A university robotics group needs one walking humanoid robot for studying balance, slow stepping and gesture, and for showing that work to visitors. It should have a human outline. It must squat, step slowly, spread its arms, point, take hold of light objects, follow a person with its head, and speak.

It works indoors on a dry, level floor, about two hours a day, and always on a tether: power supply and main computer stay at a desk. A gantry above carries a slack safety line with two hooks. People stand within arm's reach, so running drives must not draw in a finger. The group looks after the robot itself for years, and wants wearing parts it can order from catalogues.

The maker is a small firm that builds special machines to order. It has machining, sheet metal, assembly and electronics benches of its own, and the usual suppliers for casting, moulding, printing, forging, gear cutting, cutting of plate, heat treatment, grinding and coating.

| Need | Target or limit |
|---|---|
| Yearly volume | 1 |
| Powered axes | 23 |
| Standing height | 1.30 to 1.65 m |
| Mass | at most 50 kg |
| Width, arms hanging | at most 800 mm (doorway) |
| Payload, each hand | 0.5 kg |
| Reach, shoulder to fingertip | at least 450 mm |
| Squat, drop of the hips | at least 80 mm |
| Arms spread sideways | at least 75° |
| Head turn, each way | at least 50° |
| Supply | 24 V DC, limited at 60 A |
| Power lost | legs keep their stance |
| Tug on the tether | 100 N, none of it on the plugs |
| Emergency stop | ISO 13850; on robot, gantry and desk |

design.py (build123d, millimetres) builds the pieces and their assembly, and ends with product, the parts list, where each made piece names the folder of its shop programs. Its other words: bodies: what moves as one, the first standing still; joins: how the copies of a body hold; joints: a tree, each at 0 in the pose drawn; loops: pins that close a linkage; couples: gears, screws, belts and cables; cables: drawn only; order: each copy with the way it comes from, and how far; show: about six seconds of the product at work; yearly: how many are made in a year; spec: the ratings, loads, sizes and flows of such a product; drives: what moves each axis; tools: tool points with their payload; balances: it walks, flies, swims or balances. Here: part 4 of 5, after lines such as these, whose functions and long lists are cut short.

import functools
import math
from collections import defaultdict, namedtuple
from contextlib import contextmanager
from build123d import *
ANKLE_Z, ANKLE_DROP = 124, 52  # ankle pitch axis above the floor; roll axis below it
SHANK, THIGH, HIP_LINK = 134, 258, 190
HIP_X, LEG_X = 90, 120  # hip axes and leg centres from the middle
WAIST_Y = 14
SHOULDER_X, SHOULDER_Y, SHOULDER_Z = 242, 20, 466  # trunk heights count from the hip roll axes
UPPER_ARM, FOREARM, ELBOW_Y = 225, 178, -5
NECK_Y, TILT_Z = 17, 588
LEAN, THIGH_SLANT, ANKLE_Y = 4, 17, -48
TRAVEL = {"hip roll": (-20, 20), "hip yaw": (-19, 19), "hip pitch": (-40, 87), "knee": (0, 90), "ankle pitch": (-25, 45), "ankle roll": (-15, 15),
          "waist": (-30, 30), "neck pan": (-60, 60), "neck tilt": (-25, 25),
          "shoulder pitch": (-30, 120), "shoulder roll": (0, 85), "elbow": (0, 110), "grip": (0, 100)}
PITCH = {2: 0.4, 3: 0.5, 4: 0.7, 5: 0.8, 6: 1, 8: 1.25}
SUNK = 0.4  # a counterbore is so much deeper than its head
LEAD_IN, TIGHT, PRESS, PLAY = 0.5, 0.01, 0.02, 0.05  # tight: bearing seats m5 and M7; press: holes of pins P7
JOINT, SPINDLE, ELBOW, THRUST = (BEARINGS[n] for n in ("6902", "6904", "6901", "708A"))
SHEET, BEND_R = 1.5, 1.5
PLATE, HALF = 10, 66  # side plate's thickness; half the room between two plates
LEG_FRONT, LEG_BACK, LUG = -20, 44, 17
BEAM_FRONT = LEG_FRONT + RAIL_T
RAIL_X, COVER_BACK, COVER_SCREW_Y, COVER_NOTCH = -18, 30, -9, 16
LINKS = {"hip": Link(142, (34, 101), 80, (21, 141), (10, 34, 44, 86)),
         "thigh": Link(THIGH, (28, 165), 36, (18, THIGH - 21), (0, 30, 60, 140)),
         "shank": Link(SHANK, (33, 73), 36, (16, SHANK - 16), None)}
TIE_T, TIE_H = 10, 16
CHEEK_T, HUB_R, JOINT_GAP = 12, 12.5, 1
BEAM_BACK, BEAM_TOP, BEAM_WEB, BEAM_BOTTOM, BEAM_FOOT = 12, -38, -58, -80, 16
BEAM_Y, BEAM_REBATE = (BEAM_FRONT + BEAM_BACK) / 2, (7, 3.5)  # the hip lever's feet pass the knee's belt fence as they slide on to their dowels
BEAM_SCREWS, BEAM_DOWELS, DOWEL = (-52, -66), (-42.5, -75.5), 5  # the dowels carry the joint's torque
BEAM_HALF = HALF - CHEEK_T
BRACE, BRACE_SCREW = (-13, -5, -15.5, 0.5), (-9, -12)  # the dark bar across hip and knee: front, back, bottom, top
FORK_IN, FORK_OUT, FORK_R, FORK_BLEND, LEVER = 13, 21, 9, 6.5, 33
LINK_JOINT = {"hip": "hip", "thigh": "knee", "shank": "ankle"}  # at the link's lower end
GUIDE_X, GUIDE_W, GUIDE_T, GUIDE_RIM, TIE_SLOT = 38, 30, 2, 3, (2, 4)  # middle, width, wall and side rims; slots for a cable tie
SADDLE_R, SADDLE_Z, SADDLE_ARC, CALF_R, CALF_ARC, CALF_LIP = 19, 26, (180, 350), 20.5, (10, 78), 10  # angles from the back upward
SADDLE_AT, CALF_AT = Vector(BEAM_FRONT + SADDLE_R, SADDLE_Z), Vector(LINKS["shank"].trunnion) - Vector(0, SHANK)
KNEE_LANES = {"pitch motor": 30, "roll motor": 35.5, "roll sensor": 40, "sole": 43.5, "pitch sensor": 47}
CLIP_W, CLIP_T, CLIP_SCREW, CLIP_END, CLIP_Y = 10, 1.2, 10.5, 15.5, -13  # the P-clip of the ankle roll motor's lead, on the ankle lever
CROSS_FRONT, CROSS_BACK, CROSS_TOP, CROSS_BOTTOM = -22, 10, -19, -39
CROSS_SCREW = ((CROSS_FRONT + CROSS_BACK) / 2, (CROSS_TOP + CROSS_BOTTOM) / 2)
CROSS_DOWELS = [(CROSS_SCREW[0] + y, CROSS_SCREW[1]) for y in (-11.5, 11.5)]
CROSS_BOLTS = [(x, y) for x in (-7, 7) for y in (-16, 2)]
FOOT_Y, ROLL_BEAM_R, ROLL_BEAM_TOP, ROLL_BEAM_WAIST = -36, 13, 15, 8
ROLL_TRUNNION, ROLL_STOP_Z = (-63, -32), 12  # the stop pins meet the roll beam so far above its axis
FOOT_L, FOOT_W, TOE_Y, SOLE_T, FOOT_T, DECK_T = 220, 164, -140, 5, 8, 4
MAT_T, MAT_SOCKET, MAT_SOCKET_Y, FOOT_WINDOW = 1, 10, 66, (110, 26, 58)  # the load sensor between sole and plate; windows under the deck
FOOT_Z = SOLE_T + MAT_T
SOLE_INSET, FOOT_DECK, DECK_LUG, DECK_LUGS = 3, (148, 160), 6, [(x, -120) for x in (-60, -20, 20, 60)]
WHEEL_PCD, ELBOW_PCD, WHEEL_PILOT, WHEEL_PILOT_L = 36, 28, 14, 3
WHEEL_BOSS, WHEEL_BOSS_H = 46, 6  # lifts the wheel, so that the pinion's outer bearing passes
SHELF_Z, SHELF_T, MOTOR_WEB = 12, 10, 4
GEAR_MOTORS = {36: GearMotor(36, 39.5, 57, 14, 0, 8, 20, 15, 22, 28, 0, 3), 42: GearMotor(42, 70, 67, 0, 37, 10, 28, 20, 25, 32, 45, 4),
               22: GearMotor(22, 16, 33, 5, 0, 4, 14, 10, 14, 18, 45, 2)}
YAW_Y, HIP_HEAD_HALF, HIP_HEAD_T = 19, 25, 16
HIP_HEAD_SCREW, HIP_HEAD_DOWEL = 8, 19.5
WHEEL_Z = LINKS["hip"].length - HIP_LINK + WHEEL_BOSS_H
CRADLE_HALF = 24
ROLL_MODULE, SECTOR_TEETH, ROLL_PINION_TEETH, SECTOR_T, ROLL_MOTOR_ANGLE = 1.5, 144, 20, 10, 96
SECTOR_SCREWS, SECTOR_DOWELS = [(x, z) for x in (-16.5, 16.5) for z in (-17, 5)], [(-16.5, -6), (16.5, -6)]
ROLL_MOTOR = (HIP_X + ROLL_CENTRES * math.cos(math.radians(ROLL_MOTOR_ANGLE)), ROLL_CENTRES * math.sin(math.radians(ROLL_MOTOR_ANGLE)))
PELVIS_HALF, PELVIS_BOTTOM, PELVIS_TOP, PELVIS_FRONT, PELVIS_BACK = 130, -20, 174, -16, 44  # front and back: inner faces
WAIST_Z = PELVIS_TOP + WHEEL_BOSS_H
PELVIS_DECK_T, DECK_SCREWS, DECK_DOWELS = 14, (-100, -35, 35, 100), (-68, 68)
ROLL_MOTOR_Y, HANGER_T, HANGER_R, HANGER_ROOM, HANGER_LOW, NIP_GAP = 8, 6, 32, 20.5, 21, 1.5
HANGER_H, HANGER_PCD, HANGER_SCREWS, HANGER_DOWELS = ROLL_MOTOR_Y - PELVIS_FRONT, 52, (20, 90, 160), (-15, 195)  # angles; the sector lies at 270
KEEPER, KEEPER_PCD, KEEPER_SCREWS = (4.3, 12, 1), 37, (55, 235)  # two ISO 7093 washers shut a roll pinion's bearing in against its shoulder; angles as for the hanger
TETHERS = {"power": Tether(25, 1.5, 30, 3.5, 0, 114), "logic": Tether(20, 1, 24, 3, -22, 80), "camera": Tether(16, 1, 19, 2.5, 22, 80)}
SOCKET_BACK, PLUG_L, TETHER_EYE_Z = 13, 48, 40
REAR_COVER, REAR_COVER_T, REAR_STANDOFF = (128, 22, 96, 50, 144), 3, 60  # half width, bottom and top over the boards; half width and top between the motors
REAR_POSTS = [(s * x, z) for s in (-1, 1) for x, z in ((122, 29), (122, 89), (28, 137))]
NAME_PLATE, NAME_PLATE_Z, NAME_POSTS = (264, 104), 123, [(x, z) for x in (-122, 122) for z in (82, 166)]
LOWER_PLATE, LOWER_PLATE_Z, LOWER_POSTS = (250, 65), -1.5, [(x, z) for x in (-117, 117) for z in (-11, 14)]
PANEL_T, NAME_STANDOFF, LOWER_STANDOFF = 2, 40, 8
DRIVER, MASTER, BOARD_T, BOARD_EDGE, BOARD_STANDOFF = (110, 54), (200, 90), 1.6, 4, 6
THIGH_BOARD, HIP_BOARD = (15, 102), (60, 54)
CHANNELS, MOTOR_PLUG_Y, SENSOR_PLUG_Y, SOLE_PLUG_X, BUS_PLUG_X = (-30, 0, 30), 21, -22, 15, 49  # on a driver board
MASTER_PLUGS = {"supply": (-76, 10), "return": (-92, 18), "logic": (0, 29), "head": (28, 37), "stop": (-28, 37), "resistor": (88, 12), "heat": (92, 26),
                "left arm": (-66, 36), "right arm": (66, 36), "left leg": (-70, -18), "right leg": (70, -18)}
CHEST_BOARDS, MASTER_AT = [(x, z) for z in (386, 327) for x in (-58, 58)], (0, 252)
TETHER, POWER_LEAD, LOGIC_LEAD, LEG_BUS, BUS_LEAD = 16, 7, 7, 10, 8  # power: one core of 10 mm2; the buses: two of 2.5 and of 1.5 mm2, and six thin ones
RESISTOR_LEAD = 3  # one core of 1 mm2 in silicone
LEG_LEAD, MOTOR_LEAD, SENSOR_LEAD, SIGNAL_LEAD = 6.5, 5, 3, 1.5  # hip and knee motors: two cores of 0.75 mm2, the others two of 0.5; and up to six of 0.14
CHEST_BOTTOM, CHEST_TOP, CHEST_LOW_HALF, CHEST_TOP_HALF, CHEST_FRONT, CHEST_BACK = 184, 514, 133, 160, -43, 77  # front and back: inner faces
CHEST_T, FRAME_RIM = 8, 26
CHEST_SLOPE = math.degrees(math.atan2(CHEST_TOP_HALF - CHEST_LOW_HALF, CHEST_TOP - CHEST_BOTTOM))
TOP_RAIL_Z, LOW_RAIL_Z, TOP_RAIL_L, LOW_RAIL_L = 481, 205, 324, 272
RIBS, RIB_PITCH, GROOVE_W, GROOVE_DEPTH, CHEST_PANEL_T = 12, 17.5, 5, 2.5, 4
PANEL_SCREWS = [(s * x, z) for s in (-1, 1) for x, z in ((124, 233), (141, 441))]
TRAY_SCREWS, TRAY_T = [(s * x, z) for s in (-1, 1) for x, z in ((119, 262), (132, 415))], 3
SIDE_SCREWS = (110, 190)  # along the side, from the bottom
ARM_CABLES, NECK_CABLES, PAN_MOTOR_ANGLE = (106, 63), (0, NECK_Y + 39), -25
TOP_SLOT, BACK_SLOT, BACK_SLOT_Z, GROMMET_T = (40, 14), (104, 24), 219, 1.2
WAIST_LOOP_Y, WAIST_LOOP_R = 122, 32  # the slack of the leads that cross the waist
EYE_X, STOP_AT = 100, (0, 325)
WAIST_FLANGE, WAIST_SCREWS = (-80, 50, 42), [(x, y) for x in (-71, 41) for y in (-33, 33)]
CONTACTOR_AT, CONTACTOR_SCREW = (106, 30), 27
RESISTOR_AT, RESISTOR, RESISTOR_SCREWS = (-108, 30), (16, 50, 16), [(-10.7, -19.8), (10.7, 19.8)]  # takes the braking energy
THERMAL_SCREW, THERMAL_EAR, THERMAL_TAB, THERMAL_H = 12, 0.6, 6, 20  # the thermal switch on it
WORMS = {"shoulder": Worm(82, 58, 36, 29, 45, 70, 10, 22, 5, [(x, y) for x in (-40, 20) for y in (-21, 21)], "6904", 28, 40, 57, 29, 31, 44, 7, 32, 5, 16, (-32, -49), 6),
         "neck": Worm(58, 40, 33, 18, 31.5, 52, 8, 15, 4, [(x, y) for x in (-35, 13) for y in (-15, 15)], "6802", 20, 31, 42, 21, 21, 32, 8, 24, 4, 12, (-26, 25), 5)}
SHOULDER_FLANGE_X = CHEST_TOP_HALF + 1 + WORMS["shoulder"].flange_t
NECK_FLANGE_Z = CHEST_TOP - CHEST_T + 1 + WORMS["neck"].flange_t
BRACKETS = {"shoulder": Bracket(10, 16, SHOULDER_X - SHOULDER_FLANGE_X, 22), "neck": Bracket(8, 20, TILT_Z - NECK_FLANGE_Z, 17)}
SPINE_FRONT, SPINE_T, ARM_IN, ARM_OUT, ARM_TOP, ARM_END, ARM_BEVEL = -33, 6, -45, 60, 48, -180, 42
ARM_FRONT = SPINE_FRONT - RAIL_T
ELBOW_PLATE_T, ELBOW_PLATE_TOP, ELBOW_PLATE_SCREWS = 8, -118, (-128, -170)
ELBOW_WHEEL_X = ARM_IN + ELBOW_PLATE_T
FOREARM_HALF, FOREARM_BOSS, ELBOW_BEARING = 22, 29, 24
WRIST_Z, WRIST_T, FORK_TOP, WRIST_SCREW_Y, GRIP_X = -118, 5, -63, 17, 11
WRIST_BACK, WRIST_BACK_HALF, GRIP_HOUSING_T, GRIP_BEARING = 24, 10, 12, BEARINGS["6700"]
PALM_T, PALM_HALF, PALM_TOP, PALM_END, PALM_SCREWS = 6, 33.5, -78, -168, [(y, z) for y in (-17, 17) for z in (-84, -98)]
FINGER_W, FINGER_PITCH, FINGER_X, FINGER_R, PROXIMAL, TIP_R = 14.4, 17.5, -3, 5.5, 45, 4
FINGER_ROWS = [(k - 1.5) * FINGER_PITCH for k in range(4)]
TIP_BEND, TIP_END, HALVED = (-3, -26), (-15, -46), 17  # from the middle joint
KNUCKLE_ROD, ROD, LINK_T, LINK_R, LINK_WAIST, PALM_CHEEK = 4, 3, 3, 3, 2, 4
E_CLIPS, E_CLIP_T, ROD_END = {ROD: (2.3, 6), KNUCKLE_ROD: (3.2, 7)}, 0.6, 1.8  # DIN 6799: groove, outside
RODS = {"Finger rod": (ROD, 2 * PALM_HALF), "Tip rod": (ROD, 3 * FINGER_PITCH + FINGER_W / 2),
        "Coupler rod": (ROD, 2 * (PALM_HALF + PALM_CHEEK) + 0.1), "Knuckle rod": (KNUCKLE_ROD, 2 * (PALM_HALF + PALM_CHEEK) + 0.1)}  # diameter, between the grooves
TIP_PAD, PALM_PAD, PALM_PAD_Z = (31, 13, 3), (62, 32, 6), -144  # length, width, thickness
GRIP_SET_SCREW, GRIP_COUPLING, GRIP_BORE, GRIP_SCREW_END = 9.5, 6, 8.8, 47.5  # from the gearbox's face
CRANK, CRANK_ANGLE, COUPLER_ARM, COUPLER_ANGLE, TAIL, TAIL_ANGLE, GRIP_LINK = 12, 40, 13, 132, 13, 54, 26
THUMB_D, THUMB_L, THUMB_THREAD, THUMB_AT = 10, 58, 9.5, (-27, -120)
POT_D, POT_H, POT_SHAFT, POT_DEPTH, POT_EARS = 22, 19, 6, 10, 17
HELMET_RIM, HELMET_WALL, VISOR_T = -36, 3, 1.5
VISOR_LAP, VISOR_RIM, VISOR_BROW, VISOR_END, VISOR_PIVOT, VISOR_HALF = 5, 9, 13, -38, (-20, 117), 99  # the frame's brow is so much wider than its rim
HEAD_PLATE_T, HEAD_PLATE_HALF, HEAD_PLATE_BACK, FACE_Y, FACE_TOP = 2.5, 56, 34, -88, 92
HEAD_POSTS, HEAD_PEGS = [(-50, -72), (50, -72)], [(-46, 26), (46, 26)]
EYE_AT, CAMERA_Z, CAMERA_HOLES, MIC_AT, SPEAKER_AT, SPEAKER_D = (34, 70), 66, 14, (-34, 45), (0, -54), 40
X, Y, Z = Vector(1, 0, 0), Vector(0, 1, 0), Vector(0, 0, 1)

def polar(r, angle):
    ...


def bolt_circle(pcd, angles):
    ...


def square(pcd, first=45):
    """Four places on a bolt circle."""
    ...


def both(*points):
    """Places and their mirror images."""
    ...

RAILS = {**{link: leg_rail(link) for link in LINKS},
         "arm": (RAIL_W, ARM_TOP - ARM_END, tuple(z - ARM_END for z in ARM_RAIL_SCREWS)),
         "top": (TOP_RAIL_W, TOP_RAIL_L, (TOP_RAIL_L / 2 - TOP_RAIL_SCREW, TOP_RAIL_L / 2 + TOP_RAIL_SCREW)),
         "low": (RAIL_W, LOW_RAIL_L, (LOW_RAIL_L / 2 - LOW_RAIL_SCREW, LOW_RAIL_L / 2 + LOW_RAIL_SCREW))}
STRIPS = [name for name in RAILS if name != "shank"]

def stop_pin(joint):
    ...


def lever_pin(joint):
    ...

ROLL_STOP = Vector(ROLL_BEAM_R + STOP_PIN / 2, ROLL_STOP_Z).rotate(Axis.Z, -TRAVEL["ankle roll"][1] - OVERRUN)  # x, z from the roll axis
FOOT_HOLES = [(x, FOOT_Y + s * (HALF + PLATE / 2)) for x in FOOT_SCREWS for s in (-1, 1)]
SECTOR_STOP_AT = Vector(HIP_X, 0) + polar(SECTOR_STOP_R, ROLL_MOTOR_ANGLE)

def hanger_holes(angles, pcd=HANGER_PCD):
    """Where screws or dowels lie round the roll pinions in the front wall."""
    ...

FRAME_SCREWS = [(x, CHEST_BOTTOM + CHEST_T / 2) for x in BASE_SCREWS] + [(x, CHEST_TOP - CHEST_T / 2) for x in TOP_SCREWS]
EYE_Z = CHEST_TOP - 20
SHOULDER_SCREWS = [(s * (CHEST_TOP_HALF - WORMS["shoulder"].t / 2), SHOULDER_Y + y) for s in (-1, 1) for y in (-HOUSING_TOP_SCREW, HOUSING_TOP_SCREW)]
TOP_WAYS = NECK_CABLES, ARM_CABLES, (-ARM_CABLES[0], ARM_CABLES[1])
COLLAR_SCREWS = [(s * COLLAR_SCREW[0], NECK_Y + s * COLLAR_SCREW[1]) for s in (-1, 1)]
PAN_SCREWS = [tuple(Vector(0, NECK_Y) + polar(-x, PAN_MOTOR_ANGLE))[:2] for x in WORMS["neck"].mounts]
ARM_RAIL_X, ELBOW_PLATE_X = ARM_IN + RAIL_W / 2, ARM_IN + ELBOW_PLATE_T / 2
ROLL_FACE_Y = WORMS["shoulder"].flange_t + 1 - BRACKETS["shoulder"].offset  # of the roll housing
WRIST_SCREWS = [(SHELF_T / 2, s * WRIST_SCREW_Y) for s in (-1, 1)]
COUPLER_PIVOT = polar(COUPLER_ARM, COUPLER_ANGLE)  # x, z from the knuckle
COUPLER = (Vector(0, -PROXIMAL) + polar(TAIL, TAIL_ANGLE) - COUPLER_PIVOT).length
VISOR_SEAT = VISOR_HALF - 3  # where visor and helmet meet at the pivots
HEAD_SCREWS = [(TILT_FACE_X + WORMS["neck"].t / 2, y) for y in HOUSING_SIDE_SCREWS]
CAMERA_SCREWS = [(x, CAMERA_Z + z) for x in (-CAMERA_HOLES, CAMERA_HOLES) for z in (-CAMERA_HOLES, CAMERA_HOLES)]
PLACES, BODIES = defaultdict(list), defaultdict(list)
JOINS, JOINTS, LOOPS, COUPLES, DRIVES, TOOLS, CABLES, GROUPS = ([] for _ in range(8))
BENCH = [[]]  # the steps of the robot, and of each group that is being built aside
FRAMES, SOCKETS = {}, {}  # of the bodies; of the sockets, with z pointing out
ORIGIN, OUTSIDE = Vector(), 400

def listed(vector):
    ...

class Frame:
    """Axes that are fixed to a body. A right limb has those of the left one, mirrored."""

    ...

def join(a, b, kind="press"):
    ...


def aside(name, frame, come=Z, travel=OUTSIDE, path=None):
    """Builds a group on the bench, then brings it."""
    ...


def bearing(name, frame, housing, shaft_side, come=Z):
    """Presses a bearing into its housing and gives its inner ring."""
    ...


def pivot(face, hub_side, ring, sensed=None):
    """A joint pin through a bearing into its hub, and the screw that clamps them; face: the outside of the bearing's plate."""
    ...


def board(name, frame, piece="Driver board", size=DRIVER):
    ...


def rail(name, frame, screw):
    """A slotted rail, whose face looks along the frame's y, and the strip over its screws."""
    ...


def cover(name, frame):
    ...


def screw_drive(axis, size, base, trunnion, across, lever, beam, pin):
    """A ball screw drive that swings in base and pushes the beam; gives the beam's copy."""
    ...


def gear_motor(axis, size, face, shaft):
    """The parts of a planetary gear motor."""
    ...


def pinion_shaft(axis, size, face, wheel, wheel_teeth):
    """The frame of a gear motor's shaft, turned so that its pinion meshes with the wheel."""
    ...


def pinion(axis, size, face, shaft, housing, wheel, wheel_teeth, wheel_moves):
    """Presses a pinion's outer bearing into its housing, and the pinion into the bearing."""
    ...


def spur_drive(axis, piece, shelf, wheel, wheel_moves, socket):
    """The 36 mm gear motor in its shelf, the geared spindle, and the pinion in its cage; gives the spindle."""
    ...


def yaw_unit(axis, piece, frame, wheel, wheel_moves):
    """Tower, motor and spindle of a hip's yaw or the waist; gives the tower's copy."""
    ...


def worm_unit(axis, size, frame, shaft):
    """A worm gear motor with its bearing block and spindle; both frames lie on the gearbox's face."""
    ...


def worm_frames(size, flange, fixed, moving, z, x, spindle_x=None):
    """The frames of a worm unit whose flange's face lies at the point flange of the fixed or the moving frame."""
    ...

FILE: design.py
# ---------------------------------------------------------------- limbs


def bearing_plate(name, piece, frame, face, bush, hub_side, come, stops=()):
    """A plate with its joint bearing, the drive's bush and any stop pins, brought as a group; gives plate and inner ring."""
    with aside(name, frame, come):
        plate = frame.put(piece)
        ring = bearing("6902", face.up(-JOINT.width), plate, hub_side)
        bush.put("Bush", press=plate)
        for stop in stops:
            stop.put("Dowel 6x20", press=plate)
    return plate, ring


def foot(side, cross):
    """Foot and the lower arm of the ankle cross."""
    beam = cross.at((0, FOOT_Y, -ANKLE_DROP))
    frame, axis = beam.axis(f"{side} ankle roll", -Y, f"{side} foot"), f"{side} ankle roll"
    screw_drive(axis, "ankle", frame, (ROLL_TRUNNION[0], 0, ROLL_TRUNNION[1]), Y, beam, "Roll beam", (0, 0, -LEVER))
    for end, wall in (("front", frame.at((0, -HALF, 0))), ("rear", frame.mirrored(Y).at((0, -HALF, 0)))):
        face, stops = wall.at((0, -PLATE, 0), -Y, -Z), [wall.at(p, Y) for p in both((ROLL_STOP.X, -PLATE, ROLL_STOP.Y))]
        _, ring = bearing_plate(f"{side} {end} foot cheek", "Foot cheek", wall, face, wall.at((ROLL_TRUNNION[0], 0, ROLL_TRUNNION[1]), Y), beam, -Y, stops)
        pivot(face, beam, ring, end == "rear" and axis)
    floor = frame.at((0, -FOOT_Y, ANKLE_DROP - ANKLE_Z))
    floor.up(FOOT_Z + FOOT_T).put("Foot deck", -Z)
    plate = floor.up(FOOT_Z).put("Foot plate", -Z)
    floor.screws("Countersunk screw M5x20", -Z, [(*p, FOOT_Z) for p in FOOT_HOLES])
    floor.screws("Screw M4x10", Z, [(*p, FOOT_Z + FOOT_T + DECK_T) for p in DECK_LUGS])
    floor.put("Sole", -Z, glue=floor.up(SOLE_T).put("Load mat", -Z, glue=plate))
    SOCKETS[f"{side} sole"] = floor.at((0, MAT_SOCKET_Y, FOOT_Z + FOOT_T))


def pitch_drive(axis, link, frame, lever):
    """The screw drive of a leg link with the lever beam and cheeks under it."""
    size = LINK_JOINT[link]
    beam = screw_drive(axis, size, frame, (0, *LINKS[link].trunnion), X, lever, f"{size.title()} lever", (0, *lever_pin(size)))
    if size == "knee":
        lever.at((GUIDE_X, 0, 0)).put("Calf guide", X)
        lever.screws("Button screw M4x8", Z, [(GUIDE_X, BEAM_Y, BEAM_TOP + GUIDE_T)])
    if size == "ankle":
        clip = lever.at((KNEE_LANES["roll motor"], CLIP_Y, CROSS_TOP), Z, -X)
        clip.put("P-clip")
        clip.screws("Button screw M4x10", Z, [(CLIP_SCREW, 0, 2 * CLIP_T)])
    for name, half in (("inner", lever.mirrored()), ("outer", lever)):
        for y, z in CROSS_DOWELS if size == "ankle" else [(BEAM_Y, z) for z in BEAM_DOWELS]:
            half.at((BEAM_HALF - 8, y, z), X).put("Dowel 5x16" if size == "ankle" else "Dowel 5x30", press=beam)
        with aside(f"{axis} {name} cheek", half, X):
            cheek = half.at((BEAM_HALF, 0, 0)).put("Ankle cheek" if size == "ankle" else "Hub cheek")
            half.at((BEAM_HALF, *stop_pin(size)), X).put("Dowel 6x20", press=cheek)
        if size == "ankle":
            half.screws("Screw M6x16", X, [(HALF - JOINT_GAP - 6 - SUNK, *CROSS_SCREW)])
    if size != "ankle":
        lever.put("Joint brace", -Y)
        for half in (lever.mirrored(), lever):
            half.screws("Countersunk screw M4x20", X, [(HALF - JOINT_GAP, *BRACE_SCREW)])


def leg_link(side, link, axis, frame, lever, top):
    """Closes a link's side plates on its drive and on the member that top() brings; gives what top() gives."""
    k = LINKS[link]
    faces = [half.at((HALF + PLATE, 0, 0), X) for half in (frame.mirrored(), frame)]
    for name, half, face in zip(("inner", "outer"), (frame.mirrored(), frame), faces):
        with aside(f"{side} {link} {name} side", half, X):
            _, ring = bearing_plate(f"{side} {link} {name} plate", f"{link.title()} plate", half.at((HALF, 0, 0)), face, half.at((HALF, *k.trunnion), -X), lever, X)
            if (link, name) == ("thigh", "outer"):
                board(f"{side} thigh", half.at((HALF, *THIGH_BOARD), -X))
        pivot(face, lever, ring, name == "outer" and f"{side} {axis}")
        if name == "inner":
            frame.at((0, BEAM_FRONT + TIE_T / 2, k.tie)).put("Leg tie", -Y)
            if link == "thigh":
                frame.at((GUIDE_X, 0, 0)).put("Knee saddle", Y)
                frame.screws("Button screw M4x10", Y, [(GUIDE_X, BEAM_FRONT + TIE_T + GUIDE_T, k.tie)])
            above = top()
        half.screws("Screw M5x16", X, [(HALF + PLATE - 5 - SUNK, BEAM_FRONT + TIE_T / 2, k.tie)])
        if link == "hip":
            half.screws("Screw M6x16", X, [(HALF + PLATE - 6 - SUNK, YAW_Y + s * HIP_HEAD_SCREW, k.length - HIP_HEAD_T / 2) for s in (-1, 1)])
        else:
            half.screws("Screw M6x25", X, [(HALF + PLATE - 6 - SUNK, BEAM_Y, k.length + z) for z in BEAM_SCREWS])
    rail(link, frame.at((RAIL_X, BEAM_FRONT, k.cover[0]), Z, -X), "Screw M4x8")
    cover(link, frame.at((HALF + PLATE + SHEET, LEG_FRONT, k.cover[0])))
    return above


def leg(side, pelvis):
    """Builds a leg from the foot up; gives its sector."""
    roll = pelvis.at((HIP_X, YAW_Y, 0)).axis(f"{side} hip roll", -Y, f"{side} hip cradle")
    tower = roll.up(WHEEL_Z)
    wheel = tower.axis(f"{side} hip yaw", Z, f"{side} hip")
    top = wheel.at((LEG_X - HIP_X, 0, -WHEEL_BOSS_H))
    hip = top.at((0, -YAW_Y, -LINKS["hip"].length))
    thigh_top = hip.axis(f"{side} hip pitch", -X, f"{side} thigh")
    thigh = thigh_top.up(-THIGH)
    shank_top = thigh.axis(f"{side} knee", X, f"{side} shank")
    shank = shank_top.up(-SHANK)
    cross = shank.axis(f"{side} ankle pitch", -X, f"{side} ankle")
    FRAMES.update({f"{side} hip": hip, f"{side} thigh": thigh, f"{side} shank": shank})

    def driven(axis, link, frame, lever):
        with aside(f"{side} {axis} drive", lever, path=[Z * OUTSIDE] if link == "shank" else [X * 12, Z * OUTSIDE]):
            pitch_drive(f"{side} {axis}", link, frame, lever)

    def hip_top():
        with aside(f"{side} hip yaw unit", hip, X):
            cradle = yaw_unit(f"{side} hip yaw", "Hip cradle", tower, wheel, True)
            for x, z in SECTOR_DOWELS:
                roll.at((x, 7 - CRADLE_HALF, z), -Y).put("Dowel 5x16", press=cradle)
            sector = roll.at((0, -CRADLE_HALF, 0), -Y).put("Roll sector")
            roll.screws("Screw M5x12", -Y, [(x, 5 + SUNK - CRADLE_HALF - SECTOR_T, z) for x, z in SECTOR_SCREWS])
            with aside(f"{side} hip head", top, -Z):
                block = top.put("Hip head")
                for x, y in ((x, y) for x in (-1, 1) for y in (-HIP_HEAD_DOWEL, HIP_HEAD_DOWEL)):
                    top.at((x * (HALF - 8), y, -HIP_HEAD_T / 2), X * x).put("Dowel 5x16", press=block)
            wheel.screws("Screw M5x25", -Z, [(*p, 5 + SUNK - HIP_HEAD_T - WHEEL_BOSS_H) for p in square(WHEEL_PCD)])
        return sector

    foot(side, cross)
    driven("ankle pitch", "shank", shank, cross)
    cross.screws("Screw M5x25", Z, [(*p, CROSS_TOP - 5 - SUNK) for p in CROSS_BOLTS])
    leg_link(side, "shank", "ankle pitch", shank, cross, lambda: driven("knee", "thigh", thigh, shank_top))
    leg_link(side, "thigh", "knee", thigh, shank_top, lambda: driven("hip pitch", "hip", hip, thigh_top))
    return leg_link(side, "hip", "hip pitch", hip, thigh_top, hip_top)


def meet(a, reach_a, b, reach_b):
    """Where two links from a and b meet, to the left of the line from a to b."""
    d = b - a
    along = (reach_a**2 - reach_b**2 + d.length**2) / (2 * d.length)
    return a + d.normalized() * along + Z.cross(d.normalized()) * math.sqrt(reach_a**2 - along**2)


def rod(name, frame):
    """A rod along the frame's z, between its two E-clips."""
    d, length = RODS[name]
    frame.put(name)
    for s in (-1, 1):
        frame.at(Z * s * length / 2, Z * s).put(f"E-clip {E_CLIPS[d][0]}", -X)


def tip_pad(tip):
    """The frame of the rubber on a fingertip's inner face; it reaches a little past the face's end."""
    end = Vector(TIP_END)
    normal = polar(1, math.degrees(math.atan2(end.Y, end.X) - math.acos((FINGER_R - TIP_R) / end.length)))
    along = Z.cross(normal)
    return tip.at(end + normal * TIP_R + along * (2 - TIP_PAD[0] / 2), normal, along)


def hand(side, frame):
    """x counts from the forearm's inner face, z from the elbow."""
    axis, g = f"{side} grip", GEAR_MOTORS[22]
    knuckle = frame.at((FINGER_X, 0, -FOREARM), -Y, X)
    finger = knuckle.axis(axis, -Z, f"{side} fingers")
    middle, crank = knuckle.local(finger, (0, -PROXIMAL)), knuckle.local(finger, polar(CRANK, CRANK_ANGLE))
    tail = meet(COUPLER_PIVOT, COUPLER, middle, TAIL)
    pin = Vector(GRIP_X - FINGER_X, crank.Y + math.sqrt(GRIP_LINK**2 - (GRIP_X - FINGER_X - crank.X) ** 2))
    tip = knuckle.at(middle, Z, (tail - middle).normalized()).turned(Z, -TAIL_ANGLE).on(finger).joint(f"{side} fingertips")
    coupler = knuckle.at(COUPLER_PIVOT, Z, (tail - COUPLER_PIVOT).normalized()).joint(f"{side} finger coupler")
    links = knuckle.at(crank, Z, (pin - crank).normalized()).on(finger).joint(f"{side} finger links")
    face = frame.at((GRIP_X, 0, WRIST_Z), -Z)
    screw, nut = face.joint(f"{axis} screw"), frame.at(frame.local(knuckle, pin)).joint(f"{axis} nut", Z, "slide")
    LOOPS.append({"between": [coupler.body, tip.body], "at": listed(knuckle.point(tail)), "axis": listed(knuckle.way(Z))})
    LOOPS.append({"between": [links.body, nut.body], "at": listed(nut.origin), "axis": listed(knuckle.way(Z))})
    with aside(f"{axis} drive", frame, -Z):
        gear_motor(axis, 22, face, screw)
        frame.up(WRIST_Z - WRIST_T).put("Wrist plate", -Z)
        face.screws("Screw M2x8", Z, [(*p, WRIST_T) for p in square(g.pcd)])
        with aside(f"{axis} bearing", frame, -Z):
            ring = bearing("6700", face.up(WRIST_T + GRIP_HOUSING_T - GRIP_BEARING.width), frame.up(WRIST_Z - WRIST_T).put("Grip housing"), screw)
            with aside(f"{axis} screw", face):
                spindle = screw.put("Grip screw", press=ring)
                screw.screws("Set screw M3x3", X, [(0.375 * g.shaft + 3, 0, GRIP_SET_SCREW)])
    frame.screws("Screw M4x25", -Z, [(*p, WRIST_Z - WRIST_T - GRIP_HOUSING_T) for p in WRIST_SCREWS])
    runner = nut.put("Grip nut", -Z)
    COUPLES.append({"follows": screw.body, "drive": nut.body, "ratio": frame.hand * 360 / PITCH[6], "between": [spindle, runner]})
    with aside(f"{side} hand", frame, -X):
        with aside(f"{side} finger set", frame):
            finger.bring([finger.up(z).place("Finger") for z in FINGER_ROWS], X)
            tips = tip.bring([tip.up(z).place("Fingertip") for z in FINGER_ROWS], -Y)
            for z, copy in zip(FINGER_ROWS, tips):
                tip_pad(tip.up(z)).put("Finger pad", glue=copy)
            finger.bring([finger.at((0, -PROXIMAL, z - LINK_T / 2)).place("Finger spacer") for z in (-FINGER_PITCH, 0, FINGER_PITCH)], -X)
            rod("Finger rod", finger.at((0, -PROXIMAL)))
            coupler.bring([coupler.up(z).place("Finger coupler") for z in (-FINGER_PITCH, FINGER_PITCH)], Y)
            rod("Tip rod", tip.at(polar(TAIL, TAIL_ANGLE), Z, -X).up(frame.hand * (FINGER_W / 4 + PLAY)))
            links.bring([links.up(z).place("Finger link") for z in (-FINGER_PITCH, FINGER_PITCH)], X)
            rod("Finger rod", finger.at(polar(CRANK, CRANK_ANGLE)))
        with aside(f"{side} palm", frame, Z):
            palm = frame.put("Palm")
            frame.at((-PALM_T, 0, PALM_PAD_Z), -X, Y).put("Palm pad", glue=palm)
            frame.at((-PALM_T, *THUMB_AT), -X).put("Thumb")
            frame.screws("Screw M4x12", X, [(0, *THUMB_AT)])
        rod("Knuckle rod", finger)
        rod("Coupler rod", knuckle.at(COUPLER_PIVOT))
    frame.screws("Screw M4x12", -X, [(-PALM_T, *p) for p in PALM_SCREWS])
    for s in (-1, 1):
        nut.at((0, s * (FINGER_PITCH + LINK_T / 2 - 10), 0), Y * s).put("Dowel 3x10", press=runner)
    TOOLS.append({"on": palm, "at": listed(frame.point((-25, 0, -FOREARM - 10))), "payload_kg": 0.5})

def arm(side, shoulder):
    """shoulder: the frame that the pitch spindle turns, on the crossing of the shoulder axes."""
    w, k = WORMS["shoulder"], BRACKETS["shoulder"]
    bracket = shoulder.at((-k.reach, 0, 0))
    upper = shoulder.axis(f"{side} shoulder roll", -Y, f"{side} upper arm")
    bracket.put("Shoulder bracket", X)
    bracket.screws("Screw M5x16", X, [(k.t, *p) for p in square(w.pcd)])
    with aside(f"{side} shoulder roll unit", shoulder, Y):
        worm_unit(f"{side} shoulder roll", "shoulder", *worm_frames("shoulder", (0, -k.offset, 0), upper, shoulder, -Y, Z))
    shoulder.screws("Screw M5x10", -Y, [(x, w.bolt + SUNK - k.offset - k.t, z) for x, z in square(w.pcd)])
    upper.at((0, ROLL_FACE_Y, 0), -Y).put("Arm spacer")
    elbow = upper.at((ELBOW_WHEEL_X, ELBOW_Y, -UPPER_ARM))
    fore = elbow.axis(f"{side} elbow", -X, f"{side} forearm")
    wheel, boss = elbow.at(ORIGIN, X, Z), fore.at((SHELF_Z, 0, 0), X, Z)
    FRAMES[f"{side} forearm"] = fore.at((SHELF_Z, 0, 0))
    with aside(f"{side} lower arm", upper, -Y):
        forearm = boss.put("Forearm")
        hand(side, FRAMES[f"{side} forearm"])
        bearing("6901", boss.up(ELBOW_BEARING - ELBOW.width), forearm, wheel)
        spindle = spur_drive(f"{side} elbow", "Elbow spindle", boss, wheel, False, X)
        boss.on(wheel).up(ELBOW_BEARING).put("Circlip 12")
        pot = boss.up(FOREARM_BOSS)
        join(pot.bring([pot.place("Potentiometer"), pot.on(wheel).up(-10).place("Potentiometer shaft")])[1], spindle, "glue")  # weak compound, so that it can be changed
        SOCKETS[f"{side} elbow sensor"] = pot.up(POT_H + 4)
        pot.screws("Screw M3x8", Z, [(0, s * POT_EARS, 2) for s in (-1, 1)])
        elbow.at((-ELBOW_PLATE_T / 2, 0, 0)).put("Elbow plate", -X)
        elbow.screws("Screw M5x16", -X, [(-ELBOW_PLATE_T, *p) for p in square(ELBOW_PCD)])
        upper.at((0, SPINE_FRONT + SPINE_T, 0), -Y).put("Arm spine")
        upper.screws("Countersunk screw M4x16", -Y, [(ELBOW_PLATE_X, SPINE_FRONT, z) for z in ELBOW_PLATE_SCREWS])
    upper.screws("Screw M6x35", -Y, [(0, SPINE_FRONT, z) for z in w.mounts])
    rail("arm", upper.at((ARM_RAIL_X, SPINE_FRONT, ARM_END), Z, -X), "Screw M4x8")
    cover("arm", upper.at((ARM_OUT + SHEET, ARM_FRONT, ARM_END)))


def head(neck):
    """neck: the frame that the pan spindle turns, on its flange."""
    w, k = WORMS["neck"], BRACKETS["neck"]
    neck.at(ORIGIN, -Y, Z).put("Neck bracket", X)
    neck.screws("Screw M4x16", Z, [(*p, k.t) for p in square(w.pcd)])
    tilt = neck.up(k.reach)
    frame = tilt.axis("neck tilt", X, "head")
    with aside("tilt unit", tilt, -X):
        worm_unit("neck tilt", "neck", *worm_frames("neck", (k.offset, 0, 0), frame, tilt, X, Y))
    tilt.screws("Screw M4x10", X, [(k.offset + k.t - w.bolt - SUNK, *p) for p in square(w.pcd)])
    top, face = w.half + HEAD_PLATE_T, frame.at((0, FACE_Y, 0), -Y)
    with aside("head plate", frame):
        plate = frame.put("Head plate")
        frame.at((*SPEAKER_AT, top)).put("Loudspeaker", glue=plate)
        face.at((0, CAMERA_Z, -HEAD_PLATE_T)).put("Camera", -Z)
        face.screws("Screw M3x6", Z, CAMERA_SCREWS)
        face.screws("Eye lamp", Z, [(s * EYE_AT[0], EYE_AT[1]) for s in (-1, 1)])
        face.screws("Lamp nut", -Z, [(s * EYE_AT[0], EYE_AT[1], -HEAD_PLATE_T) for s in (-1, 1)])
        face.at((*MIC_AT, -5)).put("Microphone", glue=plate)
    frame.screws("Screw M4x10", Z, [(*p, top) for p in HEAD_SCREWS])
    shell = frame.up(HELMET_RIM)
    with aside("helmet", frame):
        helmet = shell.put("Helmet")
        for insert in frame.screws("Insert M4", -Z, [(*p, top) for p in HEAD_POSTS]):
            join(insert, helmet)  # all four inserts are melted in, not pressed cold
        for s in (-1, 1):
            shell.at((s * VISOR_SEAT, *VISOR_PIVOT), X * s).put("Insert M4", press=helmet)
        with aside("visor", shell, -Y):
            shell.put("Visor", Y, glue=shell.put("Visor frame"))
        for s in (-1, 1):
            shell.screws("Button screw M4x8", X * s, [(s * VISOR_HALF, *VISOR_PIVOT)])
    frame.screws("Screw M4x8", -Z, [(*p, w.half) for p in HEAD_POSTS])


# ---------------------------------------------------------------- trunk


def limb_sides(frame):
    return ("left", frame), ("right", frame.mirrored())


def waist(pelvis, chest):
    """The deck of the pelvis, under the waist unit and the chest's base."""
    deck, base = pelvis.at((0, WAIST_Y, PELVIS_TOP)), chest.up(CHEST_BOTTOM)
    yaw_unit("waist", "Waist housing", FRAMES["waist"], deck.up(WHEEL_BOSS_H), False)
    base.put("Chest base", -Z)
    FRAMES["waist"].screws("Screw M5x16", Z, [(*p, SHELF_Z + SHELF_T) for p in WAIST_SCREWS])
    contactor, resistor = base.at((*CONTACTOR_AT, CHEST_T)), base.at((*RESISTOR_AT, CHEST_T))
    contactor.put("Contactor")
    contactor.screws("Screw M4x10", Z, [(0, s * CONTACTOR_SCREW, 3) for s in (-1, 1)])
    resistor.put("Brake resistor")
    resistor.screws("Screw M3x8", Z, [(*p, 2) for p in RESISTOR_SCREWS])
    resistor.screws(f"Standoff M3x{RESISTOR[2]}", Z, both((THERMAL_SCREW, 0)))
    resistor.up(RESISTOR[2]).put("Thermal switch")
    resistor.screws("Screw M3x6", Z, both((THERMAL_SCREW, 0, RESISTOR[2] + THERMAL_EAR)))
    with aside("deck", deck, -Z):
        block = deck.put("Pelvis deck")
        for s in (-1, 1):
            for x in DECK_DOWELS:
                deck.at((x, s * ((PELVIS_BACK - PELVIS_FRONT) / 2 - 8), -PELVIS_DECK_T / 2), Y * s).put("Dowel 5x16", press=block)
    deck.screws("Screw M5x25", -Z, [(*p, 5 + SUNK - PELVIS_DECK_T) for p in square(WHEEL_PCD)])


def pelvis_wall(piece, pelvis, wall, y, way):
    """A wall of the pelvis, whose inner face lies at y and which looks along way, with its roll bearings; gives it and their inner rings."""
    frame = wall.put(piece)
    return frame, {side: bearing("6902", half.at((HIP_X, y, 0), way).up(PLATE - JOINT.width), frame, FRAMES[f"{side} hip cradle"]) for side, half in limb_sides(pelvis)}


def tether_panel(panel_face):
    """The cover behind the pelvis with the tether's sockets and the eye for its cable grip."""
    with aside("pelvis cover", panel_face):
        panel_face.put("Pelvis cover")
        for use, t in TETHERS.items():
            panel_face.screws(f"{use.title()} socket", Z, [(t.x, t.z, REAR_COVER_T)])
            panel_face.screws(f"{use.title()} socket nut", -Z, [(t.x, t.z)])
        panel_face.at((0, TETHER_EYE_Z, REAR_COVER_T), Z, Y).put("Eye bolt")
        panel_face.screws("Thin nut M8", -Z, [(0, TETHER_EYE_Z)])
    panel_face.screws("Button screw M4x10", Z, [(*p, REAR_COVER_T) for p in REAR_POSTS])
    for use, t in TETHERS.items():
        panel_face.screws(f"{use.title()} plug", Z, [(t.x, t.z, REAR_COVER_T)])
        SOCKETS[f"{use} inside"], SOCKETS[f"{use} plug"] = panel_face.at((t.x, t.z, REAR_COVER_T - SOCKET_BACK), -Z), panel_face.at((t.x, t.z, REAR_COVER_T + PLUG_L))


def lower_body(pelvis, chest):
    front, rear = pelvis.at((0, PELVIS_FRONT, 0), -Y), pelvis.at((0, PELVIS_BACK, 0), Y, -X)
    sectors, motors, legs = {}, {}, []
    for side, half in limb_sides(pelvis):
        with aside(f"{side} leg", half, X):
            sectors[side] = leg(side, half)
        legs.append(BENCH[-1].pop())
        face = half.at((ROLL_MOTOR[0], ROLL_MOTOR_Y, ROLL_MOTOR[1]), -Y).turned(Z, ROLL_MOTOR_ANGLE - 90)
        motors[side] = face, pinion_shaft(f"{side} hip roll", 42, face, FRAMES[f"{side} hip cradle"].at(ORIGIN, -Y), SECTOR_TEETH)
    with aside("front pelvis frame", front):
        frame, rings = pelvis_wall("Pelvis frame", pelvis, front, PELVIS_FRONT, -Y)
        for side, half in limb_sides(front):
            pinion(f"{side} hip roll", 42, *motors[side], frame, sectors[side], SECTOR_TEETH, True)
            half.at(SECTOR_STOP_AT + Z * PLATE, -Z).put("Dowel 8x20", press=frame)
        keepers = hanger_holes(KEEPER_SCREWS, KEEPER_PCD)
        front.screws("Keeper washer", Z, keepers)
        front.screws("Screw M4x10", Z, [Vector(p) + Z * KEEPER[2] for p in keepers])
    for (side, half), step in zip(limb_sides(pelvis), legs):
        half.bring(step["put"], Y)
        pivot(half.at((HIP_X, PELVIS_FRONT - PLATE, 0), -Y), FRAMES[f"{side} hip cradle"], rings[side])
    for side, (face, shaft) in motors.items():
        with aside(f"{side} hip roll motor", face, -Z):
            hanger = face.put("Motor hanger")
            for p in bolt_circle(HANGER_PCD, HANGER_DOWELS):
                face.at((*p, HANGER_H - 8)).put("Dowel 5x16", press=hanger)
            gear_motor(f"{side} hip roll", 42, face, shaft)
            face.screws("Screw M4x12", Z, [(*p, HANGER_T) for p in square(GEAR_MOTORS[42].pcd)])
        face.screws("Screw M5x16", Z, [(*p, HANGER_H + PLATE - 5 - SUNK) for p in bolt_circle(HANGER_PCD, HANGER_SCREWS)])
    with aside("waist unit", pelvis, Y):
        waist(pelvis, chest)
    with aside("rear pelvis frame", rear):
        _, rings = pelvis_wall("Rear pelvis frame", pelvis, rear, PELVIS_BACK, Y)
    for wall in (front, rear):
        wall.screws("Screw M5x16", Z, [(x, PELVIS_TOP - PELVIS_DECK_T / 2, PLATE - 5 - SUNK) for x in DECK_SCREWS])
    for side, half in limb_sides(pelvis):
        pivot(half.at((HIP_X, PELVIS_BACK + PLATE, 0), Y, -X), FRAMES[f"{side} hip cradle"], rings[side], f"{side} hip roll")
        board(f"{side} hip", half.at((HIP_BOARD[0], PELVIS_BACK + PLATE, HIP_BOARD[1]), Y, -X))
    rear.screws(f"Standoff M4x{REAR_STANDOFF}", Z, [(*p, PLATE) for p in REAR_POSTS])
    tether_panel(rear.up(PLATE + REAR_STANDOFF))
    for piece, posts, gap in (("Name plate", NAME_POSTS, NAME_STANDOFF), ("Lower plate", LOWER_POSTS, LOWER_STANDOFF)):
        front.screws(f"Standoff M4x{gap}", Z, [(*p, PLATE) for p in posts])
        front.up(PLATE + gap).put(piece)
        front.screws("Button screw M4x8", Z, [(*p, PLATE + gap + PANEL_T) for p in posts])


def upper_body(chest):
    front, rear = chest.at((0, CHEST_FRONT, 0), -Y), chest.at((0, CHEST_BACK, 0), Y, -X)
    top = chest.up(CHEST_TOP - CHEST_T)
    with aside("chest front", front):
        front.put("Chest frame")
        tray = chest.at((0, CHEST_FRONT, 0), Y, -X)
        tray.put("Board tray")
        tray.screws("Screw M4x10", Z, [(*p, TRAY_T) for p in TRAY_SCREWS])
        for side, half in limb_sides(tray):
            for name, p, way in zip(("shoulder", "forearm"), CHEST_BOARDS[::2], (X, -X)):  # the lower one is turned, so that its power plugs lie clear below the shoulder's motor
                board(f"{side} {name}", half.at((*p, TRAY_T), Z, way))
        board("master", tray.at((*MASTER_AT, TRAY_T)), "Master board", MASTER)
    flange = chest.at((0, NECK_Y, NECK_FLANGE_Z))
    neck, shoulders = flange.axis("neck pan", Z, "neck"), {}
    with aside("shoulder girdle", chest):
        plate = top.put("Chest top")
        for p in TOP_WAYS:
            top.at(p, -Z).put("Top grommet", glue=plate)
        with aside("pan unit", chest, -Z):
            worm_unit("neck pan", "neck", *worm_frames("neck", ORIGIN, flange, neck, Z, polar(-1, PAN_MOTOR_ANGLE), -X))
        top.screws("Countersunk screw M5x16", Z, [(*p, CHEST_T) for p in PAN_SCREWS])
        for side, half in limb_sides(chest):
            centre = half.at((SHOULDER_X, SHOULDER_Y, SHOULDER_Z))
            shoulders[side] = centre.axis(f"{side} shoulder pitch", -X, f"{side} shoulder")
            with aside(f"{side} shoulder pitch unit", chest, -Z):
                worm_unit(f"{side} shoulder pitch", "shoulder", *worm_frames("shoulder", (SHOULDER_FLANGE_X - SHOULDER_X, 0, 0), centre, shoulders[side], X, Z))
        top.screws("Countersunk screw M6x20", Z, [(*p, CHEST_T) for p in SHOULDER_SCREWS])
        chest.at((0, NECK_Y, CHEST_TOP)).put("Collar")
        chest.screws("Screw M4x10", Z, [(*p, CHEST_TOP + 4) for p in COLLAR_SCREWS])
        head(neck)
    with aside("chest back", rear):
        rear.put("Chest frame")
        eyes = [(s * EYE_X, EYE_Z) for s in (-1, 1)]
        rear.bring([rear.at((*p, CHEST_T), Z, Y).place("Eye bolt") for p in eyes])  # upright, so that the safety line pulls in their plane
        rear.screws("Thin nut M8", -Z, eyes)
    for wall in (front, rear):
        wall.screws("Countersunk screw M4x16", Z, [(*p, CHEST_T) for p in FRAME_SCREWS])
    for _, half in limb_sides(chest):
        wall = half.at((CHEST_LOW_HALF, 0, CHEST_BOTTOM)).turned(Y, CHEST_SLOPE).at(ORIGIN, X, Y)
        wall.put("Side cover")
        wall.screws("Button screw M4x8", Z, [(x, y, SHEET) for x in (CHEST_FRONT - CHEST_T / 2, CHEST_BACK + CHEST_T / 2) for y in SIDE_SCREWS])
    for side, shoulder in shoulders.items():
        arm(side, shoulder)
    for name, z in (("top", TOP_RAIL_Z), ("low", LOW_RAIL_Z)):
        rail(name, chest.at((-RAILS[name][1] / 2, CHEST_FRONT - CHEST_T, z), X, Z), "Screw M4x10")
    front.up(CHEST_T).put("Chest panel")
    front.screws("Button screw M4x10", Z, [(*p, CHEST_T + CHEST_PANEL_T) for p in PANEL_SCREWS])
    back = rear.up(CHEST_T)
    with aside("back", rear, path=[Z, -Y * 10, Z * OUTSIDE]):
        sheet = back.put("Back cover")
        back.at((*STOP_AT, SHEET)).put("Stop button")
        back.at(STOP_AT, -Z).put("Stop button nut")
    back.screws("Button screw M4x8", Z, [(*p, SHEET) for p in PANEL_SCREWS])
    back.at((0, BACK_SLOT_Z, SHEET)).put("Back grommet", glue=sheet)


HIP_PITCH_AT = Vector(0, ANKLE_Y, ANKLE_Z + SHANK) + Z.rotate(Axis.X, -THIGH_SLANT) * THIGH
PELVIS = Frame("pelvis", HIP_PITCH_AT).turned(X, LEAN).up(HIP_LINK)
BODIES["pelvis"] = []
FRAMES["waist"] = PELVIS.at((0, WAIST_Y, WAIST_Z)).axis("waist", Z, "chest")
CHEST = FRAMES["waist"].at((0, -WAIST_Y, -WAIST_Z))
lower_body(PELVIS, CHEST)
upper_body(CHEST)




def cable(d, start, via, end=None):
    """From socket to socket through points (frame, x, y, z)."""
    through = [[start.body, listed(start.origin), listed(start.way(Z))]] + [[frame.body, listed(frame.point(p))] for frame, *p in via]
    CABLES.append({"d": d, "finish": "black rubber", "through": through + ([[end.body, listed(end.origin), listed(end.way(-Z))]] if end else [])})


def on_body(frame, *points):
    return [(frame, *p) for p in points]


def channel(board_name, k, axis, motor_way, sensor_way=None, d=MOTOR_LEAD):
    """The motor's and the angle sensor's lead from channel k of a driver board."""
    top = FRAMES[f"{board_name} board"]
    cable(d, top.at((CHANNELS[k], MOTOR_PLUG_Y)), motor_way, SOCKETS[f"{axis} motor"])
    if sensor_way:
        cable(SENSOR_LEAD, top.at((CHANNELS[k], SENSOR_PLUG_Y)), sensor_way, SOCKETS[f"{axis} sensor"])


def bus_plug(board_name, end):
    return FRAMES[f"{board_name} board"].at((end * BUS_PLUG_X, 0))


def master_plug(name, pin=0):
    """pin: how far from the middle of the plug a lead leaves it."""
    return FRAMES["master board"].at(Vector(MASTER_PLUGS[name]) + X * pin)


def over_waist(pelvis, chest, lane):
    """From under the pelvis cover, in a free loop behind the waist, and in through the back grommet. No edge that turns comes near it."""
    loop = [(lane, *tuple(Vector(WAIST_LOOP_Y, BACK_SLOT_Z - WAIST_LOOP_R) + polar(WAIST_LOOP_R, a))[:2]) for a in (-90, -30, 30, 90)]
    return on_body(pelvis, *loop[:2]) + on_body(chest, *loop[2:], (lane, CHEST_BACK + CHEST_T, BACK_SLOT_Z))


def wire_leg(side, pelvis, chest):
    hip, thigh, shank, sole = (FRAMES[f"{side} {body}"] for body in ("hip", "thigh", "shank", "foot"))

    knee, ankle = shank.up(SHANK), FRAMES[f"{side} ankle"]

    def past_knee(lead):
        """Tied to the saddle and to the calf guide. Between them it keeps its length within 9 mm, and a radius of 20 at any bend of the knee."""
        lane, lift = KNEE_LANES[lead], MOTOR_LEAD / 2 + 0.5
        beds = (thigh, SADDLE_AT, SADDLE_R, (180, 205, 230)), (knee, SADDLE_AT.rotate(Axis.Z, -TRAVEL["knee"][1]), SADDLE_R, (180, 230)), (knee, CALF_AT, CALF_R, (75, 50, 25, 0))
        return [(thigh, lane, BEAM_FRONT - lift, 46)] + [(frame, lane, *tuple(centre + polar(r + lift, a))[:2]) for frame, centre, r, angles in beds for a in angles]

    def to_heel(lead):
        """In a slack bow behind the ankle's axis."""
        lane = KNEE_LANES[lead]
        return on_body(shank, (lane, 48, 48), (lane + 1, 38, 28)) + [(ankle, lane + 2, 36, -4)]

    clip = KNEE_LANES["roll motor"], CLIP_Y, CROSS_TOP + CLIP_T + MOTOR_LEAD / 2
    through_clip = [(shank, clip[0], 47, 42), (shank, clip[0], 26, 14), (ankle, clip[0], 8, -10)] + [(ankle, clip[0], clip[1] + s * CLIP_W / 2, clip[2]) for s in (1, -1)]
    cable(LEG_BUS, bus_plug(f"{side} hip", 1), on_body(pelvis, (18, 83, 61), (33, 92, 84), (39, 91, 123), (39, 100, 146)) + over_waist(pelvis, chest, 39)
          + on_body(chest, (54, 46, 224), (70, 6, 233)), master_plug(f"{side} leg"))
    cable(LEG_BUS, bus_plug(f"{side} hip", -1), on_body(pelvis, (109, 88, 36), (122, 106, -6), (140, 114, -54)) + on_body(hip, (32, 82, 92), (36, 44, 52), (38, 22, 14))
          + on_body(thigh, (36, 40, 220), (34, 70, 196), (29, 70, 162), (30, 40, 148)), bus_plug(f"{side} thigh", 1))
    channel(f"{side} hip", 0, f"{side} hip roll", on_body(pelvis, (98, 84, 84), (116, 108, 106), (126, 166, 122), (102, 192, 122)), on_body(pelvis, (84, 76, 28), (60, 74, 12)), LEG_LEAD)
    channel(f"{side} hip", 1, f"{side} hip yaw", on_body(pelvis, (76, 84, 70), (116, 88, 68), (146, 62, 72), (138, 24, 76)),
            on_body(pelvis, (72, 74, 38), (118, 76, 42), (144, 56, 44), (136, 24, 44)))
    channel(f"{side} hip", 2, f"{side} hip pitch", on_body(pelvis, (32, 86, 54), (38, 92, 10), (56, 146, -40)) + on_body(hip, (-48, 140, 84), (-44, 104, 38)),
            on_body(pelvis, (38, 76, 22), (84, 146, -34)) + on_body(hip, (20, 114, 100), (54, 64, 66), (84, 48, 54), (88, 14, 42)), LEG_LEAD)
    channel(f"{side} thigh", 0, f"{side} knee", on_body(thigh, (34, 50, 80), (14, 82, 92), (-28, 88, 84)),
            on_body(thigh, (44, -2, 76), (40, 22, 86), (44, 52, 92), (76, 58, 76), (88, 18, 44)), LEG_LEAD)
    channel(f"{side} thigh", 1, f"{side} ankle pitch", on_body(thigh, (36, 28, 97), (28, 6, 76)) + past_knee("pitch motor") + on_body(shank, (18, 74, 40), (-12, 86, 8), (-36, 78, -10)),
            on_body(thigh, (45, -8, 92), (46, -9, 68)) + past_knee("pitch sensor") + on_body(shank, (58, 56, 52), (82, 48, 46), (88, 16, 40)))
    channel(f"{side} thigh", 2, f"{side} ankle roll", on_body(thigh, (35, 28, 127), (28, 6, 104), (34, -7, 72)) + past_knee("roll motor") + through_clip + on_body(sole, (32, -14, 34), (25, -41, 16)),
            on_body(thigh, (43, -8, 121), (40, -9, 84)) + past_knee("roll sensor") + to_heel("roll sensor") + on_body(sole, (40, 94, 24), (30, 104, -10), (16, 92, -38)))
    cable(SENSOR_LEAD, FRAMES[f"{side} thigh board"].at((SOLE_PLUG_X, SENSOR_PLUG_Y)), on_body(thigh, (44, -10, 106), (43, -12, 76)) + past_knee("sole") + to_heel("sole")
          + on_body(sole, (52, 96, 46), (50, 118, 14), (24, 118, -16), (4, 106, -36)), SOCKETS[f"{side} sole"])


def wire_arm(side, chest):
    upper, fore = FRAMES[f"{side} upper arm"], FRAMES[f"{side} forearm"]

    def over_shoulder(lane):
        """Up the back of the chest, in a loop over the shoulder and into the upper arm. From the grommet to the arm it is free, and bows back with the slack for a raised and spread arm."""
        x, y = ARM_CABLES[0] + lane, ARM_CABLES[1]
        return on_body(chest, (62 + lane / 2, 22, 410), (x - 22, y - 2, 446), (x, y, 510), (x + 30, y + 24, 546 - lane / 2), (190 - lane, y + 56 + lane, 522)) + [(upper, -44, 40 + lane, 8)]

    cable(BUS_LEAD, master_plug(f"{side} arm"), on_body(chest, (72, -6, 294), (87, 3, 308), (101, -6, 321)), bus_plug(f"{side} forearm", 1))
    cable(BUS_LEAD, bus_plug(f"{side} forearm", -1), on_body(chest, (9, -7, 336), (9, 2, 356), (9, -7, 377)), bus_plug(f"{side} shoulder", 1))
    channel(f"{side} shoulder", 0, f"{side} shoulder pitch", on_body(chest, (78, -12, 398), (70, 6, 356), (74, 18, 324), (92, 22, 312), (106, 21, 322)), on_body(chest, (82, -14, 372), (78, 6, 408)))
    channel(f"{side} shoulder", 1, f"{side} shoulder roll", [(chest, 60, -4, 404)] + over_shoulder(5) + on_body(upper, (-38, 44, -90), (-22, 43, -146)),
            [(chest, 62, -6, 372)] + over_shoulder(11) + on_body(upper, (-44, 84, -22), (-18, 74, -46)))
    channel(f"{side} forearm", 1, f"{side} elbow", on_body(chest, (58, -8, 316), (60, 8, 360)) + over_shoulder(-1) + on_body(upper, (-36, 22, -90), (-14, 14, -160), (40, 22, -192)) + [(fore, 104, 8, 12)],
            [(chest, 56, -8, 360)] + over_shoulder(-7) + on_body(upper, (-34, 14, -90), (-10, 4, -158)) + [(fore, 62, 4, 28)])
    channel(f"{side} forearm", 0, f"{side} grip", on_body(chest, (32, -8, 316), (46, 10, 362)) + over_shoulder(-12) + on_body(upper, (-38, 28, -90), (-18, 24, -164))
            + on_body(fore, (30, 38, 6), (42, 32, -52), (42, 8, -68)))


def wire_trunk(pelvis, chest, head):
    def through_neck(lane):
        """Up the nape, and in a slack loop under the helmet."""
        x, y = NECK_CABLES[0] + lane, NECK_CABLES[1]
        return on_body(chest, (x, y, 440), (x, y, 510), (x, y + 6, 545)) + on_body(head, (x, 58, 10), (x, 52, 70), (x, 12, 100))

    def from_socket(use, lane, pin=0):
        """From the back of a tether socket up into the chest."""
        t = TETHERS[use]
        rise = [(lane, 81, 134)] if use == "power" else [(-t.x, 79, t.z + 24), (lane, 79, 130)]
        return SOCKETS[f"{use} inside"].at(X * pin), on_body(pelvis, *rise, (lane, 98, 154)) + over_waist(pelvis, chest, lane)

    for k, (use, t) in enumerate(TETHERS.items()):
        cable(TETHER, SOCKETS[f"{use} plug"], on_body(pelvis, (-t.x - 10, 226, t.z - 28), (-t.x - 60, 330, 22 - 10 * k), (-t.x - 130, 460, 50 - 10 * k)))
    terminals = [chest.at((CONTACTOR_AT[0] + s * 10, CONTACTOR_AT[1], CHEST_BOTTOM + CHEST_T + 58)) for s in (1, -1)]
    start, way = from_socket("power", 4.5, -4.5)
    cable(POWER_LEAD, start, way + on_body(chest, (22, 58, 246), (64, 58, 288), (104, 42, 288)), terminals[0])
    cable(POWER_LEAD, terminals[1], on_body(chest, (90, 16, 272), (78, -6, 266)), master_plug("supply"))
    start, way = from_socket("power", -4.5, 4.5)
    cable(POWER_LEAD, start, way + on_body(chest, (10, 54, 248), (46, 44, 278), (84, 10, 284)), master_plug("return"))
    start, way = from_socket("logic", 18)
    cable(LOGIC_LEAD, start, way + on_body(chest, (10, 62, 250), (-2, 50, 284), (0, 14, 294)), master_plug("logic"))
    start, way = from_socket("camera", -18)
    cable(MOTOR_LEAD, start, way + on_body(chest, (-22, 62, 244), (-26, 62, 300)) + through_neck(0) + [(head, 0, -34, 72)], head.at((0, FACE_Y + HEAD_PLATE_T + 14, CAMERA_Z), Y))
    for s in (-1, 1):
        terminal = chest.at((RESISTOR_AT[0], RESISTOR_AT[1] + s * (RESISTOR[1] / 2 + 6), CHEST_BOTTOM + CHEST_T + RESISTOR[2] / 2), Y * s)
        way = ((-92, -10, 258), (-118, 30, 246), (-120, 62, 234), (-112, 73, 213)) if s > 0 else ((-93, -13, 253), (-104, -10, 232), (-108, -20, 212))
        cable(RESISTOR_LEAD, master_plug("resistor", 1.5 * s), on_body(chest, *way), terminal)
        tab = chest.at((RESISTOR_AT[0], RESISTOR_AT[1] + s * THERMAL_TAB, CHEST_BOTTOM + CHEST_T + RESISTOR[2] + THERMAL_H))
        cable(SIGNAL_LEAD, master_plug("heat", s), on_body(chest, (-96 - s, -8, 276), (-106, 22 + 5 * s, 256)), tab)
    button = chest.at((*STOP_AT[:1], CHEST_BACK + CHEST_T + SHEET - 36, STOP_AT[1]), -Y)
    cable(MOTOR_LEAD, master_plug("stop", 2), on_body(chest, (24, -4, 300), (8, 22, 320)), button)
    cable(SENSOR_LEAD, master_plug("stop", -4), on_body(chest, (38, -10, 288), (50, 14, 250), (66, 28, 212)), chest.at((CONTACTOR_AT[0] - 20, CONTACTOR_AT[1], 206), -X))
    top = WORMS["neck"].half + HEAD_PLATE_T
    loads = [(s * 2 - 4, s * 8, head.at((s * EYE_AT[0], FACE_Y + 20, EYE_AT[1]), Y), (s * 28, -30, 76)) for s in (-1, 1)]
    loads += [(2 + s, s - 4, head.at((MIC_AT[0] + 2 * s, FACE_Y + 5, MIC_AT[1]), Y), (2 * s - 26, -34, 58)) for s in (-1, 1)]
    loads += [(6 + s, s + 4, head.at((SPEAKER_AT[0] + 4 * s, SPEAKER_AT[1], top + 10)), (2 * s + 4, -36, 66)) for s in (-1, 1)]
    for pin, lane, socket, point in loads:
        cable(SIGNAL_LEAD, master_plug("head", pin), [(chest, lane - 20, -6, 322), (chest, lane - 10, 36, 380)] + through_neck(lane) + on_body(head, point), socket)
    channel("left shoulder", 2, "neck pan", on_body(chest, (38, -12, 416), (88, -20, 428), (102, -29, 454)), on_body(chest, (30, -12, 374), (38, 0, 420)))
    channel("right shoulder", 2, "neck tilt", [(chest, -26, 2, 412)] + through_neck(-14)[:3] + on_body(head, (-42, 34, -16), (-60, -20, -20), (-60, -84, -14), (-42, -110, -6)),
            [(chest, -24, 4, 380)] + through_neck(-11)[:3] + on_body(head, (-46, 36, -6), (-70, 4, 0), (-73, -22, 0), (-62, -32, 0)))
    channel("right forearm", 2, "waist", on_body(chest, (-92, -10, 304), (-88, 8, 301)), on_body(chest, (-78, -14, 344), (-36, -2, 324), (18, 4, 300), (38, 13, 276)))


for limb, mirror_image in limb_sides(CHEST):
    wire_leg(limb, PELVIS if mirror_image.hand > 0 else PELVIS.mirrored(), mirror_image)
    wire_arm(limb, mirror_image)
wire_trunk(PELVIS, CHEST, FRAMES["head"])


# ---------------------------------------------------------------- pieces

ALUMINIUM, SHEET_ALUMINIUM, STEEL = "aluminium 6061-T6", "aluminium 5052-H32", "steel C45"
BRIGHT, BLACK = "aluminium", "black anodised"

MADE = {(ALUMINIUM, BLACK): ["Hip plate", "Thigh plate", "Shank plate", "Hub cheek", "Ankle cheek", "Hip lever", "Knee lever", "Ankle lever", "Roll beam", "Foot cheek",
                             "Foot deck", "Leg tie", "Joint brace", "Drive bar", "Hip head", "Hip cradle", "Pelvis frame", "Rear pelvis frame", "Pelvis deck", "Motor hanger",
                             "Shoulder housing", "Shoulder bracket", "Neck housing", "Neck bracket", "Arm spacer", "Elbow plate", "Pinion cage", "Grip housing"],
        (ALUMINIUM, BRIGHT): ["Foot plate", "Waist housing", "Chest frame", "Chest base", "Chest top", "Chest panel", "Board tray", "Arm spine",
                              "Spindle sleeve", "Forearm", "Wrist plate", "Palm", "Thumb", "Finger", "Fingertip"],
        ("aluminium 6063-T6", BRIGHT): [f"{name.title()} rail" for name in RAILS],
        (SHEET_ALUMINIUM, BRIGHT): ["Hip cover", "Thigh cover", "Shank cover", "Arm cover", "Side cover", "Back cover", "Name plate", "Lower plate"],
        (SHEET_ALUMINIUM, BLACK): ["Head plate", "Pelvis cover"],
        ("PVC", "black plastic"): [f"{name.title()} strip" for name in STRIPS],
        (STEEL, "steel"): ["Yaw spindle", "Elbow spindle", "Shoulder spindle", "Neck spindle", "Grip screw"],
        ("alloy steel 42CrMo4", "steel"): ["Pinion 18", "Pinion 20"],
        ("alloy steel 42CrMo4", "ground steel"): ["Lever pin", "Trunnion pin", "Bearing spacer"],
        ("stainless steel 303", "stainless steel"): ["Joint pin"],
        (STEEL, "blackened steel"): ["Roll sector"],
        ("stainless steel 304", "stainless steel"): ["Finger link", "Finger coupler"],
        ("phosphor bronze", "bronze"): ["Long carrier", "Short carrier"],
        ("brass C360", "brass"): ["Grip nut"],
        ("rubber", "black rubber"): ["Sole", "Finger pad", "Palm pad"],
        ("PA12", "#b4b6b8 paint"): ["Helmet"],
        ("PA12", "black paint"): ["Collar", "Visor frame", "Belt guard", "Belt fence", "Ankle belt guard", "Ankle belt fence", "Knee saddle", "Calf guide", "Top grommet", "Back grommet"],
        ("resin", "#14161c clear"): ["Visor"],
        ("FR4", "green"): ["Driver board", "Master board"]}
STANDARDS = {"Screw": "ISO4762", "Button screw": "ISO7380", "Countersunk screw": "ISO10642", "Set screw": "ISO4026"}


def thread(male, d, start, end, pitch=None):
    return {"male": male, "d": d, "pitch": pitch or PITCH[d], "from": listed(Vector(start)), "to": listed(Vector(end))}


def holes(d, places, start, end):
    return [thread(False, d, (x, y, start), (x, y, end)) for x, y in places]


def unit(name, material, finish, grams, threads=None, **more):
    return {"bought": name, "material": material, "finish": finish, "grams": grams, **({"threads": threads} if threads else {}), **more}
